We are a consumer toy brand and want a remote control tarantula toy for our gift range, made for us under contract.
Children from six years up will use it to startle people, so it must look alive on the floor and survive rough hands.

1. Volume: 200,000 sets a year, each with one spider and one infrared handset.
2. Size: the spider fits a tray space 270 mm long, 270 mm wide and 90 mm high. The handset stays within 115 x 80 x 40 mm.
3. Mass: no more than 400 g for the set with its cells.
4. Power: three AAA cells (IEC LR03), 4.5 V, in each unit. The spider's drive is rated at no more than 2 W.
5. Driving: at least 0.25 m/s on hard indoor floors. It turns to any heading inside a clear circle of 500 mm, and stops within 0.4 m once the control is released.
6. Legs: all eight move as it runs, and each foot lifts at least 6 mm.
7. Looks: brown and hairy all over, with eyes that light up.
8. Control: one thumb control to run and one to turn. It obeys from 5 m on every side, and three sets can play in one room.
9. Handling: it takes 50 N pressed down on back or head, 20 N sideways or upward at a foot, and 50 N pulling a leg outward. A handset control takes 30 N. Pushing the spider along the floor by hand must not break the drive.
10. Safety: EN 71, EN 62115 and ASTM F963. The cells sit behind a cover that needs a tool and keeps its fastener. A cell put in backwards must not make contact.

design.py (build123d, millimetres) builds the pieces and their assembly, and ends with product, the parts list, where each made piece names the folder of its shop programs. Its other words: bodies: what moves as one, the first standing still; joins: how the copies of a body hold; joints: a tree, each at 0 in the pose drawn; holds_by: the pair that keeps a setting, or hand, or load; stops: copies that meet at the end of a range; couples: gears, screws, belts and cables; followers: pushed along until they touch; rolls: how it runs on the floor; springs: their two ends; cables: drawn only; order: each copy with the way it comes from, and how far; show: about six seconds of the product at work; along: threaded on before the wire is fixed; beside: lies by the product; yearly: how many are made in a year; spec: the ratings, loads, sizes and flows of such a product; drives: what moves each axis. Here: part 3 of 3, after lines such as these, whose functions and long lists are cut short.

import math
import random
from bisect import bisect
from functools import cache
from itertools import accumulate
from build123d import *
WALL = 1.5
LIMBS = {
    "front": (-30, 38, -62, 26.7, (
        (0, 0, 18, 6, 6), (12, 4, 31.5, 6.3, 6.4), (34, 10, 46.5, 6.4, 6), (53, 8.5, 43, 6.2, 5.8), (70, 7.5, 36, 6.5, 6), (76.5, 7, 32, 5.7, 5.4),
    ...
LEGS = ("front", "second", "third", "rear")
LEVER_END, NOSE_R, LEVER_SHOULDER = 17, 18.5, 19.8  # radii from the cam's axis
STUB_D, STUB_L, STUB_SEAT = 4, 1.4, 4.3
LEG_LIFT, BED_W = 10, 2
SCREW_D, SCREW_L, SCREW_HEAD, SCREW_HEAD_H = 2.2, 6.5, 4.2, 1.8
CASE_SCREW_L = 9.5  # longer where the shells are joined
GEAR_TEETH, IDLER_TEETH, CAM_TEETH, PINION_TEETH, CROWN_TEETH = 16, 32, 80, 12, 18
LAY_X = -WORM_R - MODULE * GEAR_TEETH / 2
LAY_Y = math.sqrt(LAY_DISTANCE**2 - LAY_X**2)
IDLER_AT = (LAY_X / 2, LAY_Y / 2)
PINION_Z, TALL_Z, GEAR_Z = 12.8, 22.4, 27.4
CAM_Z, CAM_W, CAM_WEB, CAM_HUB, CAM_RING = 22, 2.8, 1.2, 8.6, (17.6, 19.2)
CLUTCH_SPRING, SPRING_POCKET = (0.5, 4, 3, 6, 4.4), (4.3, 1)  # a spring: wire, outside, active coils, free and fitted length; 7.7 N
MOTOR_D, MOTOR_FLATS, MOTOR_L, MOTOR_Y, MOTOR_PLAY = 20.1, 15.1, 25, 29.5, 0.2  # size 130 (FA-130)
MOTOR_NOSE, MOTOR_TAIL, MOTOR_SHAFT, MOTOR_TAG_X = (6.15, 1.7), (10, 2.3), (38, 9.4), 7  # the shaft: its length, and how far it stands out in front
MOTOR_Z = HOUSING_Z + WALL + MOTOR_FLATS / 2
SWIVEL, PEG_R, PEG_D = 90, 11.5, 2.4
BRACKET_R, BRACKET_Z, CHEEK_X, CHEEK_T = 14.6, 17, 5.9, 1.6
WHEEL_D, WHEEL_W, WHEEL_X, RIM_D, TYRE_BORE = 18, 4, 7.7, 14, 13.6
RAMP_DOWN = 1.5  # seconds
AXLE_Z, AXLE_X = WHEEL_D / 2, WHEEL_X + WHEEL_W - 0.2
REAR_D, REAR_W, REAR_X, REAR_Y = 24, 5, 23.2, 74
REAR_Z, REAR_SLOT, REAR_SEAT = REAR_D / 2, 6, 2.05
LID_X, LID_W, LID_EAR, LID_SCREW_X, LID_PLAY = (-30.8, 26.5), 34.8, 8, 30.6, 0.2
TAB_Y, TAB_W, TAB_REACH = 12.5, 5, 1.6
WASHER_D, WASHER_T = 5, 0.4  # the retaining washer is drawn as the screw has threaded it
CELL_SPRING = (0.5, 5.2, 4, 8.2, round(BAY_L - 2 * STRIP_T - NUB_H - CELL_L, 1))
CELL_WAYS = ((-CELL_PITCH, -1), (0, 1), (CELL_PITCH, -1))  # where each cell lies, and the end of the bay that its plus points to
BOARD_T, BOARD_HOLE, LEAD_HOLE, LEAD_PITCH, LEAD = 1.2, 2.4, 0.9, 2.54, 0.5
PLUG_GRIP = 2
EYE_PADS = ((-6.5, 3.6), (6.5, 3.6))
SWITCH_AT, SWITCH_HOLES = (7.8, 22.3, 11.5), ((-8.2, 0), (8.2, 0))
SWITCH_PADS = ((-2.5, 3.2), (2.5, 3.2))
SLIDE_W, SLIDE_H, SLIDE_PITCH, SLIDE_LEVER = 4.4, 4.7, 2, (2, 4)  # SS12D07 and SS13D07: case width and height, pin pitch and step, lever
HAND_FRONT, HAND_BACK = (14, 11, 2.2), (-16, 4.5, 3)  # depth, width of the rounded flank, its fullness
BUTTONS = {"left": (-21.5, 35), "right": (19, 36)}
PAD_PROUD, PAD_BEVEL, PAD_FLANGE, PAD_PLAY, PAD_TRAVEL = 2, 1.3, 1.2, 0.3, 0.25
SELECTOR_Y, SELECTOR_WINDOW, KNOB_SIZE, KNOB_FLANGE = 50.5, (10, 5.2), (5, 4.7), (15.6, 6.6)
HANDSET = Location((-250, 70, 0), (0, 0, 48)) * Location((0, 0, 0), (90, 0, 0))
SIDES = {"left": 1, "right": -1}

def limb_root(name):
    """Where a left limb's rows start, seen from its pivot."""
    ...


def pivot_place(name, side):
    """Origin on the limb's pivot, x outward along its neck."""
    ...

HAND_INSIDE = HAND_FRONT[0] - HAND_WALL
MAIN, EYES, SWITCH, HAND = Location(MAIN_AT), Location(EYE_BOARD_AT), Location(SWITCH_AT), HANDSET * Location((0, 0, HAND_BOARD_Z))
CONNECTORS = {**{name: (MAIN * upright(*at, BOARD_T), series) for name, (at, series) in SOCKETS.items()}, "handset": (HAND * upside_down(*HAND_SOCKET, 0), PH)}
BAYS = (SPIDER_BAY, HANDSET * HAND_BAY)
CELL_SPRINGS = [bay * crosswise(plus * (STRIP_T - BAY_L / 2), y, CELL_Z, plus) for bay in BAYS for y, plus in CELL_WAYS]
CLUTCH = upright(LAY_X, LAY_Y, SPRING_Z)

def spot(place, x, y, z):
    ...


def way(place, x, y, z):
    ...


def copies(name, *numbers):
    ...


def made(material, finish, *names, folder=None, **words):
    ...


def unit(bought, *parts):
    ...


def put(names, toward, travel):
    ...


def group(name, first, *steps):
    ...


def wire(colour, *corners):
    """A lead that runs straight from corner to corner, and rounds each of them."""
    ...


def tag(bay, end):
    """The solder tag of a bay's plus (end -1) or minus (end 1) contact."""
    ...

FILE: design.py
def into_plug(name, pin, height):
    """A lead's last bend, at that height over the board, and its end in the plug."""
    place, (pitch, size, _, _) = CONNECTORS[name]
    return spot(place, (pin - 0.5) * pitch, 0, height), spot(place, (pin - 0.5) * pitch, 0, size[2] + PLUG_GRIP)


def sprung_contacts(bay):
    """Each spring of a bay, and the plate that it is soldered to."""
    plates = (f"Bridge contact-{2 * bay + 1}", f"Bridge contact-{2 * bay + 2}", f"End contact-{2 * bay + 1}")
    return [(f"Cell spring-{3 * bay + k}", plate) for k, plate in enumerate(plates, 1)]


def contacts_in(bay):
    place, outward, pairs = BAYS[bay], way(BAYS[bay], 0, 0, -1), sprung_contacts(bay)
    sprung = [group(f"on {plate}", plate, put(spring, way(place, plus, 0, 0), 4)) for (spring, plate), (_, plus) in zip(pairs, CELL_WAYS)]
    return [put(f"Lid insert-{bay + 1}", outward, 10), *sprung, put([f"End contact-{2 * bay + 2}", *[f"@on {plate}" for _, plate in pairs]], outward, 20)]


def cells_in(bay, lid_name):
    """The washer is run onto the screw behind the lid, and the three go on as one."""
    place, outward = BAYS[bay], way(BAYS[bay], 0, 0, -1)
    lid = group(f"lid {bay + 1}", lid_name, put(f"Lid screw-{bay + 1}", outward, 10), put(f"Lid washer-{bay + 1}", way(place, 0, 0, 1), 6))
    swung = {"put": [f"@lid {bay + 1}"], "turn": {"at": spot(place, LID_X[0], 0, WALL), "axis": way(place, 0, 1, 0), "angle": 8},
             "path": [way(place, TAB_REACH + 0.2, 0, -0.1), way(place, 0, 0, -10)]}
    return [put(copies("Cell", *range(3 * bay + 1, 3 * bay + 4)), outward, 16), lid, swung]


def leg_in(name, side):
    """Its lever is slid under the cam, and the leg is let down on its seats; the cam then keeps it there."""
    pivot, reach = pivot_place(name, SIDES[side]), LIMBS[name][3] - NOSE_R
    turn = {"at": spot(pivot, -reach, 0, 0), "axis": way(pivot, 0, -1, 0), "angle": round(math.degrees(math.asin((STUB_D / 2 + 0.3) / reach)))}
    return {"put": [f"{side.title()} {name} leg-1"], "turn": turn, "path": [way(pivot, 22, 0, 0), [0, 0, 50]]}


X, Y, ABOVE, BELOW = [1, 0, 0], [0, 1, 0], [0, 0, 1], [0, 0, -1]
FACE, BACK = way(HANDSET, 0, 0, 1), way(HANDSET, 0, 0, -1)
WIRE_D, WIRE_BEND = 1, 3.5  # 28 AWG
FLOCK = "#8f4c0e felt"  # nylon flock, 0.6 with its tinted adhesive; necks, slots and seam are masked, and all of the lid but its outer face
LEG_PIECES = {f"{side} {name} leg": (f"{side.title()} {name} leg", pivot_place(name, s)) for side, s in SIDES.items() for name in LEGS}
TO_WHEELS = GEAR_TEETH * CROWN_TEETH / PINION_TEETH
FRONT_ROOT = pivot_place("front", 1) * limb_root("front")
MOTOR_TAG_Y = MOTOR_Y + MOTOR_L + 1.5

product = {
    "name": "Infrared remote control tarantula",
    "yearly": 200000,
    "pieces": {
        **made("ABS", FLOCK, "Top shell", "Belly shell", "Left pedipalp", "Right pedipalp", "Battery lid"),
        **made("polycarbonate (PC)", FLOCK, *[piece for piece, _ in LEG_PIECES.values()]),
        **made("ABS", "black plastic", "Wheel cover", "Rear wheel"),
        **made("acetal (POM)", "white plastic", "Worm", "Tall pinion", "Cam gear", "Idler gear", "Drive pinion", "Crown gear", "Worm wheel", "Drive gear"),
        **made("acetal (POM)", "black plastic", "Gear housing", "Gear cover", "Swivel bracket", "Gear guard", "Drive wheel", "Free wheel"),
        **made("rubber NR", "black rubber", "Tyre"),
        **made("cold-heading steel C10C", "nickel", "Lay shaft", "Idler shaft", "Drive shaft", "Drive axle", "Rear axle"),
        **made("steel DC01", "nickel", "End contact", "Bridge contact"),
        **made("spring steel", "nickel", "Cell spring", "Clutch spring"),
        **made("FR4", "green plastic", "Main board", "Eye board", "Switch board", "Handset board"),
        **made("ABS", "#b4b1aa plastic", "Handset front", "Handset back", "Channel knob"),
        **made("ABS", "#b4b1aa plastic", "Handset lid", folder="battery_lid"),
        **made("ABS", "#262626 plastic", "Forward pad", "Turn pad"),
        **unit("DC motor, size 130, 4.5 V 2 W, 10000 rpm at 1 mN m, knurled shaft, with suppression capacitor", ("Motor", "steel", "zinc steel", 15.2), ("Motor shaft", "steel", "steel", 0.8)),
        **unit("slide switch SS12D07, 2 positions, 50 V 0.5 A", ("Power switch", "steel", "steel", 0.4), ("Power slider", "PA6", "black plastic", 0.05)),
        **unit("slide switch SS13D07, 3 positions, 50 V 0.5 A", ("Channel switch", "steel", "steel", 0.5), ("Channel slider", "PA6", "black plastic", 0.05)),
        **unit("tactile switch 6 x 6 x 7.3, square head 2.4, SMD, 12 V 50 mA, 3.5 N, spring return", ("Push switch", "PA6", "black plastic", 0.2), ("Push switch plunger", "PA6", "black plastic", 0.05)),
        **unit("JST PH connector, 2 ways, 2 A", ("Socket", "PA6", "white plastic", 0.12), ("Plug", "PA6", "white plastic", 0.15)),
        **unit("JST XH connector, 2 ways, 3 A", ("Supply socket", "PA6", "white plastic", 0.25), ("Supply plug", "PA6", "white plastic", 0.25)),

        **unit("JST ZH connector, 2 ways, 1 A", ("Eye socket", "PA6", "white plastic", 0.07), ("Eye plug", "PA6", "white plastic", 0.07)),
        **unit("infrared receiver TSOP38438, 38 kHz, 2.5 to 5.5 V, formed leads", ("Upper infrared receiver", "epoxy", "black plastic", 0.3)),
        **unit("infrared receiver TSOP38438, 38 kHz, 2.5 to 5.5 V", ("Infrared receiver", "epoxy", "black plastic", 0.3)),
        **unit("red LED, 3 mm, 2 V 20 mA", ("Eye LED", "epoxy", "red plastic", 0.1)),
        **unit("red LED, 3 mm, long leads, 2 V 20 mA", ("Indicator LED", "epoxy", "#a01418 plastic", 0.1)),
        **unit("infrared LED TSAL4400, 3 mm, 940 nm, 1.3 V 100 mA, formed leads", ("Infrared LED", "epoxy", "clear", 0.1)),
        "Cell": {"bought": "CELL AAA"},
        "Lid insert": {"bought": "INSERT M2x3"},
        "Lid washer": {"bought": f"screw retaining washer for M2, nylon, bore 1.6, {WASHER_D} x {WASHER_T}", "material": "PA6", "finish": "white plastic", "grams": 0.01,
                       "threads": [{"male": False, "d": 2, "pitch": 0.4, "from": [0, 0, 0], "to": [0, 0, WASHER_T]}]},
        "Lid screw": {"bought": "ISO7045 M2x5"},
        **{name: {"bought": f"TAPPING {SCREW_D}x{SCREW_L}"} for name in ("Housing screw", "Cover screw", "Board screw", "Guard screw")},
        **{name: {"bought": f"TAPPING {SCREW_D}x{CASE_SCREW_L}"} for name in ("Case screw", "Handset screw")},
    },
    "bodies": {
        "frame": ["Belly shell-1"],
        "rotor": ["Motor shaft-1", "Worm-1"],
        "lay shaft": ["Lay shaft-1", "Worm wheel-1", "Tall pinion-1", "Clutch spring-1"],  # the clutch slips only under a hand's push
        "cam": ["Cam gear-1"],
        "idler": ["Idler shaft-1", "Idler gear-1"],
        "drive shaft": ["Drive shaft-1", "Drive gear-1", "Drive pinion-1"],
        "bracket": ["Swivel bracket-1", "Gear guard-1", *copies("Guard screw", 1, 2)],
        "drive axle": ["Drive axle-1", "Crown gear-1", "Drive wheel-1", "Tyre-1"],
        "free wheel": ["Free wheel-1", "Tyre-2"],
        "left rear wheel": ["Rear wheel-1"],
        "right rear wheel": ["Rear wheel-2"],
        **{leg: [f"{piece}-1"] for leg, (piece, _) in LEG_PIECES.items()},
        "power slider": ["Power slider-1"],
        "forward pad": ["Forward pad-1", "Push switch plunger-1"],
        "turn pad": ["Turn pad-1", "Push switch plunger-2"],
        "channel knob": ["Channel knob-1", "Channel slider-1"],
    },
    "joins": [
        *[[hub, shaft, "press"] for shaft, hubs in (
            ("Motor shaft-1", ["Worm-1"]), ("Lay shaft-1", ["Tall pinion-1"]), ("Idler shaft-1", ["Idler gear-1"]), ("Drive shaft-1", ["Drive gear-1", "Drive pinion-1"]),
            ("Drive axle-1", ["Crown gear-1", "Drive wheel-1"]), ("Drive wheel-1", ["Tyre-1"]), ("Free wheel-1", ["Tyre-2"]), ("Channel slider-1", ["Channel knob-1"]),
            ("Push switch plunger-1", ["Forward pad-1"]), ("Push switch plunger-2", ["Turn pad-1"]),
            ("Lid insert-1", ["Belly shell-1"]), ("Lid insert-2", ["Handset back-1"])) for hub in hubs],  # the knurled inserts are set hot, and the tyres stretched on
        *[[part, board, "solder"] for board, parts in (
            ("Main board-1", ["Infrared receiver-1", "Upper infrared receiver-1", "Supply socket-1", "Socket-1", "Eye socket-1"]), ("Eye board-1", copies("Eye LED", 1, 2)), ("Switch board-1", ["Power switch-1"]),
            ("Handset board-1", ["Channel switch-1", "Indicator LED-1", "Socket-2", *copies("Push switch", 1, 2), *copies("Infrared LED", 1, 2)])) for part in parts],
        *[[spring, plate, "solder"] for bay in (0, 1) for spring, plate in sprung_contacts(bay)],
        *[[f"{plate} contact-{2 * bay + n}", shell, "press"] for bay, shell in enumerate(("Belly shell-1", "Handset back-1")) for plate in ("End", "Bridge") for n in (1, 2)],
    ],
    "joints": [
        {"name": "motor", "type": "hinge", "on": "frame", "moves": "rotor", "at": [0, MOTOR_Y, MOTOR_Z], "axis": [0, -1, 0]},
        {"name": "lay shaft", "type": "hinge", "on": "frame", "moves": "lay shaft", "at": [LAY_X, LAY_Y, GEAR_Z], "axis": ABOVE},
        {"name": "cam", "type": "hinge", "on": "frame", "moves": "cam", "at": [0, 0, CAM_Z], "axis": ABOVE},
        {"name": "idler", "type": "hinge", "on": "frame", "moves": "idler", "at": [*IDLER_AT, GEAR_Z], "axis": ABOVE},
        {"name": "drive shaft", "type": "hinge", "on": "frame", "moves": "drive shaft", "at": [0, 0, CAM_Z], "axis": ABOVE},
        {"name": "swivel", "type": "hinge", "on": "frame", "moves": "bracket", "at": [0, 0, BRACKET_Z], "axis": ABOVE, "range": [0, SWIVEL]},
        {"name": "drive axle", "type": "hinge", "on": "bracket", "moves": "drive axle", "at": [0, 0, AXLE_Z], "axis": X},
        {"name": "free wheel", "type": "hinge", "on": "bracket", "moves": "free wheel", "at": [-WHEEL_X, 0, AXLE_Z], "axis": X},  # it runs on the drive axle
        *[{"name": f"{side} rear wheel", "type": "hinge", "on": "frame", "moves": f"{side} rear wheel", "at": [s * REAR_X, REAR_Y, REAR_Z], "axis": X} for side, s in SIDES.items()],
        *[{"name": leg, "type": "hinge", "on": "frame", "moves": leg, "at": spot(pivot, 0, 0, 0), "axis": way(pivot, 0, -1, 0), "range": [0, LEG_LIFT]} for leg, (_, pivot) in LEG_PIECES.items()],
        {"name": "power", "type": "slide", "on": "frame", "moves": "power slider", "at": list(SWITCH_AT), "axis": X, "range": [-SLIDE_PITCH, 0], "holds_by": ["Power slider-1", "Power switch-1"]},
        *[{"name": pad, "type": "slide", "on": "frame", "moves": pad, "at": spot(HANDSET, *BUTTONS[side], HAND_INSIDE), "axis": BACK, "range": [0, PAD_TRAVEL], "holds_by": "hand"}
          for pad, side in (("forward pad", "left"), ("turn pad", "right"))],
        {"name": "channel", "type": "slide", "on": "frame", "moves": "channel knob", "at": spot(HANDSET, 0, SELECTOR_Y, HAND_INSIDE), "axis": way(HANDSET, 1, 0, 0),
         "range": [-2 * SLIDE_PITCH, 0], "holds_by": ["Channel slider-1", "Channel switch-1"]},
    ],
    "stops": [
        *[{"joint": "swivel", "at": end, "between": ["Swivel bracket-1", "Belly shell-1"]} for end in (0, SWIVEL)],
        *[{"joint": leg, "at": end, "between": [f"{piece}-1", shell]} for leg, (piece, _) in LEG_PIECES.items() for end, shell in ((0, "Belly shell-1"), (LEG_LIFT, "Top shell-1"))],
    ],
    "couples": [
        {"follows": "lay shaft", "drive": "motor", "ratio": 1 / GEAR_TEETH, "between": ["Worm wheel-1", "Worm-1"]},  # straight teeth; the thread is thinned to pass them
        {"follows": "cam", "drive": "lay shaft", "ratio": -GEAR_TEETH / CAM_TEETH, "between": ["Cam gear-1", "Tall pinion-1"]},
        {"follows": "idler", "drive": "lay shaft", "ratio": -GEAR_TEETH / IDLER_TEETH, "between": ["Idler gear-1", "Tall pinion-1"]},
        {"follows": "drive shaft", "drive": "idler", "ratio": -IDLER_TEETH / GEAR_TEETH, "between": ["Drive gear-1", "Idler gear-1"]},
        # The crown gear also rolls on the pinion as the bracket swings; only the drive shaft's share is listed
        {"follows": "drive axle", "drive": "drive shaft", "ratio": -PINION_TEETH / CROWN_TEETH, "between": ["Crown gear-1", "Drive pinion-1"]},
    ],
    "followers": [{"joint": leg, "between": [f"{piece}-1", "Cam gear-1"], "toward": -1} for leg, (piece, _) in LEG_PIECES.items()],
    "springs": [
        {"copy": "Clutch spring-1", "from": ["lay shaft", spot(CLUTCH, 0, 0, 0)], "to": ["lay shaft", spot(CLUTCH, 0, 0, CLUTCH_SPRING[4])]},
        *[{"copy": f"Cell spring-{n}", "from": ["frame", spot(place, 0, 0, 0)], "to": ["frame", spot(place, 0, 0, CELL_SPRING[4])]} for n, place in enumerate(CELL_SPRINGS, 1)],
    ],
    "drives": [{"joint": "motor", "by": ["Motor-1", "Motor shaft-1"], "rated": 0.001, "peak": 0.003, "speed": 60000}],
    "rolls": {"along": [0, -1, 0], "wheels": [["drive axle", "Tyre-1"], ["free wheel", "Tyre-2"], ["left rear wheel", "Rear wheel-1"], ["right rear wheel", "Rear wheel-2"]], "driven_by": "drive axle"},
    "beside": ["Handset back-1"],
    # Spider, 4.5 V from three AAA cells, 0.25 to 0.45 A running and 1.1 A stalled: plus tag, power switch, supply plug, polarity guard, 0.5 A resettable fuse; minus tag, supply plug.
    #   Motor: a bridge of four MOSFETs (4 A) with dead time on the controller's two PWM outputs, by the motor plug. Between pulses the controller reads the motor's back voltage, and holds it to 10,000 rpm. Eyes, 2 x 8 mA: a fifth MOSFET, by the eye plug. Both receivers sit on the main board.
    # Handset, 4.5 V from three AAA cells, pulses of 90 mA while it sends: both tags go by a plug to its board, with polarity guard and 0.2 A fuse; it sleeps until a pad is pressed.
    # Every lamp has a series resistor. A dab of hot melt relieves each soldered end of a lead; it is left undrawn
    "cables": [
        wire("red", tag(BAYS[0], -1), spot(SWITCH, *SWITCH_PADS[1], 8), spot(SWITCH, *SWITCH_PADS[1], BOARD_T)),
        wire("red", spot(SWITCH, *SWITCH_PADS[0], BOARD_T), spot(SWITCH, *SWITCH_PADS[0], 10), (-16.5, 55, 21.5), (-16.5, 64, 48.5), *into_plug("supply", 0, 14.5)),
        wire("black", tag(BAYS[0], 1), (-16, 86, 48.5), *into_plug("supply", 1, 14.5)),
        *[wire(colour, (s * MOTOR_TAG_X, MOTOR_TAG_Y, MOTOR_Z), (s * MOTOR_TAG_X, MOTOR_TAG_Y, 48.5), *into_plug("motor", s > 0, 14.5)) for colour, s in (("blue", 1), ("white", -1))],
        *[wire(colour, spot(EYES, *pad, BOARD_T), spot(EYES, *pad, 7), (2 + 2 * pin, 5, 47), (2 + 2 * pin, 34, 47), (6.3 + 2 * pin, 50, 51), *into_plug("eyes", pin, 17))
          for pin, (colour, pad) in enumerate(zip(("yellow", "green"), EYE_PADS))],
        wire("red", tag(BAYS[1], -1), *[spot(HANDSET, *p) for p in ((-33.5, 26, -0.5), (-33, 36, -9))], *into_plug("handset", 0, 12)),
        wire("black", tag(BAYS[1], 1), *[spot(HANDSET, *p) for p in ((-18, 46, -0.6), (-30.5, 35, -0.6), (-30.5, 35, -9))], *into_plug("handset", 1, 12)),
    ],
    "order": [
        {"put": ["Belly shell-1"]},
        *contacts_in(0),
        group("switch", "Switch board-1", put(["Power switch-1", "Power slider-1"], BELOW, 8)),
        put("@switch", ABOVE, 50), put(copies("Board screw", 3, 4), ABOVE, 50),
        *[step for n, s in enumerate(SIDES.values(), 1) for step in (group(f"rear wheel {n}", f"Rear wheel-{n}", put(f"Rear axle-{n}", [s, 0, 0], 12)), put(f"@rear wheel {n}", ABOVE, 50))],
        put("Wheel cover-1", ABOVE, 40), put(copies("Cover screw", 4, 5), ABOVE, 30),
        put("Cam gear-1", ABOVE, 35),
        put("Gear housing-1", ABOVE, 30), put(copies("Housing screw", 1, 2, 3, 4), ABOVE, 30),
        group("swivel", "Drive shaft-1", put("Drive pinion-1", BELOW, 6), put("Swivel bracket-1", ABOVE, 30)),
        put("@swivel", BELOW, 36), put("Drive gear-1", ABOVE, 25),  # the axle is not yet in, so an anvil stands under the shaft while the gear is pressed to its shoulder
        group("drive wheel", "Drive wheel-1", put("Tyre-1", X, 6)),
        group("free wheel", "Free wheel-1", put("Tyre-2", [-1, 0, 0], 6)),
        group("axle", "Drive axle-1", put("@free wheel", X, 25), put("Crown gear-1", X, 20), put("@drive wheel", X, 10)),
        put("@axle", BELOW, 20),
        put("Gear guard-1", BELOW, 20), put(copies("Guard screw", 1, 2), BELOW, 20),
        group("lay shaft", "Lay shaft-1", put("Clutch spring-1", BELOW, 28), put("Worm wheel-1", BELOW, 24), put("Tall pinion-1", BELOW, 21)), put("@lay shaft", ABOVE, 35),
        group("idler", "Idler shaft-1", put("Idler gear-1", BELOW, 7)), put("@idler", ABOVE, 28),
        group("motor", ["Motor-1", "Motor shaft-1"], put("Worm-1", [0, -1, 0], 12)), put("@motor", ABOVE, 28),
        put("Gear cover-1", ABOVE, 25), put(copies("Cover screw", 1, 2, 3), ABOVE, 20),
        group("main board", "Main board-1", put(["Infrared receiver-1", "Upper infrared receiver-1"], ABOVE, 6),
              put(["Supply socket-1", "Supply plug-1"], ABOVE, 6), put(["Socket-1", "Plug-1"], ABOVE, 6), put(["Eye socket-1", "Eye plug-1"], ABOVE, 6)),
        # Each plug is listed with its socket; it is pushed in once its leads are laid
        put("@main board", ABOVE, 25), put(copies("Board screw", 1, 2), ABOVE, 25),
        *[leg_in(name, side) for side in SIDES for name in LEGS], put(["Left pedipalp-1", "Right pedipalp-1"], ABOVE, 50),
        group("eyes", "Eye board-1", put(copies("Eye LED", 1, 2), ABOVE, 5)),
        group("top", "Top shell-1", put("@eyes", BELOW, 35), put("Board screw-5", BELOW, 35)),
        put("@top", ABOVE, 45), put(copies("Case screw", 1, 2, 3, 4, 5), BELOW, 55),
        *cells_in(0, "Battery lid-1"),
        group("handset board", "Handset board-1", *[put([f"Push switch-{n}", f"Push switch plunger-{n}"], FACE, 6) for n in (1, 2)], put(["Channel switch-1", "Channel slider-1"], FACE, 6),
              put(["Forward pad-1", "Turn pad-1"], FACE, 6), put("Channel knob-1", FACE, 6), put("Indicator LED-1", FACE, 6), put(copies("Infrared LED", 1, 2), BACK, 6), put(["Socket-2", "Plug-2"], BACK, 6)),
        group("handset back", "Handset back-1", *contacts_in(1)),
        group("handset", "Handset front-1", put("@handset board", BACK, 20), put(copies("Board screw", 6, 7), BACK, 15),
              put("@handset back", BACK, 16), put(copies("Handset screw", 1, 2, 3, 4), BACK, 25), *cells_in(1, "Handset lid-1")),
        put("@handset", ABOVE, 40),
    ],
    "show": [
        {"light": True, "seconds": 0.4},
        {"move": {"forward pad": PAD_TRAVEL}, "seconds": 0.2},
        {"move": {"motor": -1.5 * 360 * TO_WHEELS}, "seconds": 2, "steady": True},
        {"move": {"forward pad": 0, "motor": -2 * 360 * TO_WHEELS}, "seconds": RAMP_DOWN},
        {"move": {"turn pad": PAD_TRAVEL}, "seconds": 0.2},
        {"move": {"swivel": SWIVEL}, "seconds": 0.5},  # the reversing motor itself swings the bracket
        {"move": {"motor": 0}, "seconds": 2, "steady": True},
        {"move": {"turn pad": 0, "swivel": 0}, "seconds": 0.5},
    ],
    # Loads: a hand on the back and on the head, a thumb on a pad, a child's grip that bends a front leg sideways or up, and a pull at a knee.
    "spec": {"size": [None, None, 80], "grams": 302, "volts": 4.5, "watts": 2, "loads": [
        {"on": "Top shell-1", "newtons": 50, "way": BELOW, "at": [0, 67, 78]},
        {"on": "Top shell-1", "newtons": 50, "way": BELOW, "at": [0, 0, 60]},
        {"on": "Forward pad-1", "newtons": 30, "way": BACK, "at": spot(HANDSET, *BUTTONS["left"], HAND_FRONT[0] + PAD_PROUD)},
        *[{"on": "Left front leg-1", "newtons": 20, "way": push, "at": spot(FRONT_ROOT, *LIMBS["front"][4][-1][:3])} for push in (way(FRONT_ROOT, 0, 1, 0), ABOVE)],
        {"on": "Left second leg-1", "newtons": 50, "way": way(pivot_place("second", 1), 1, 0, 0), "at": spot(pivot_place("second", 1) * limb_root("second"), *LIMBS["second"][4][2][:3])},
    ]},
}
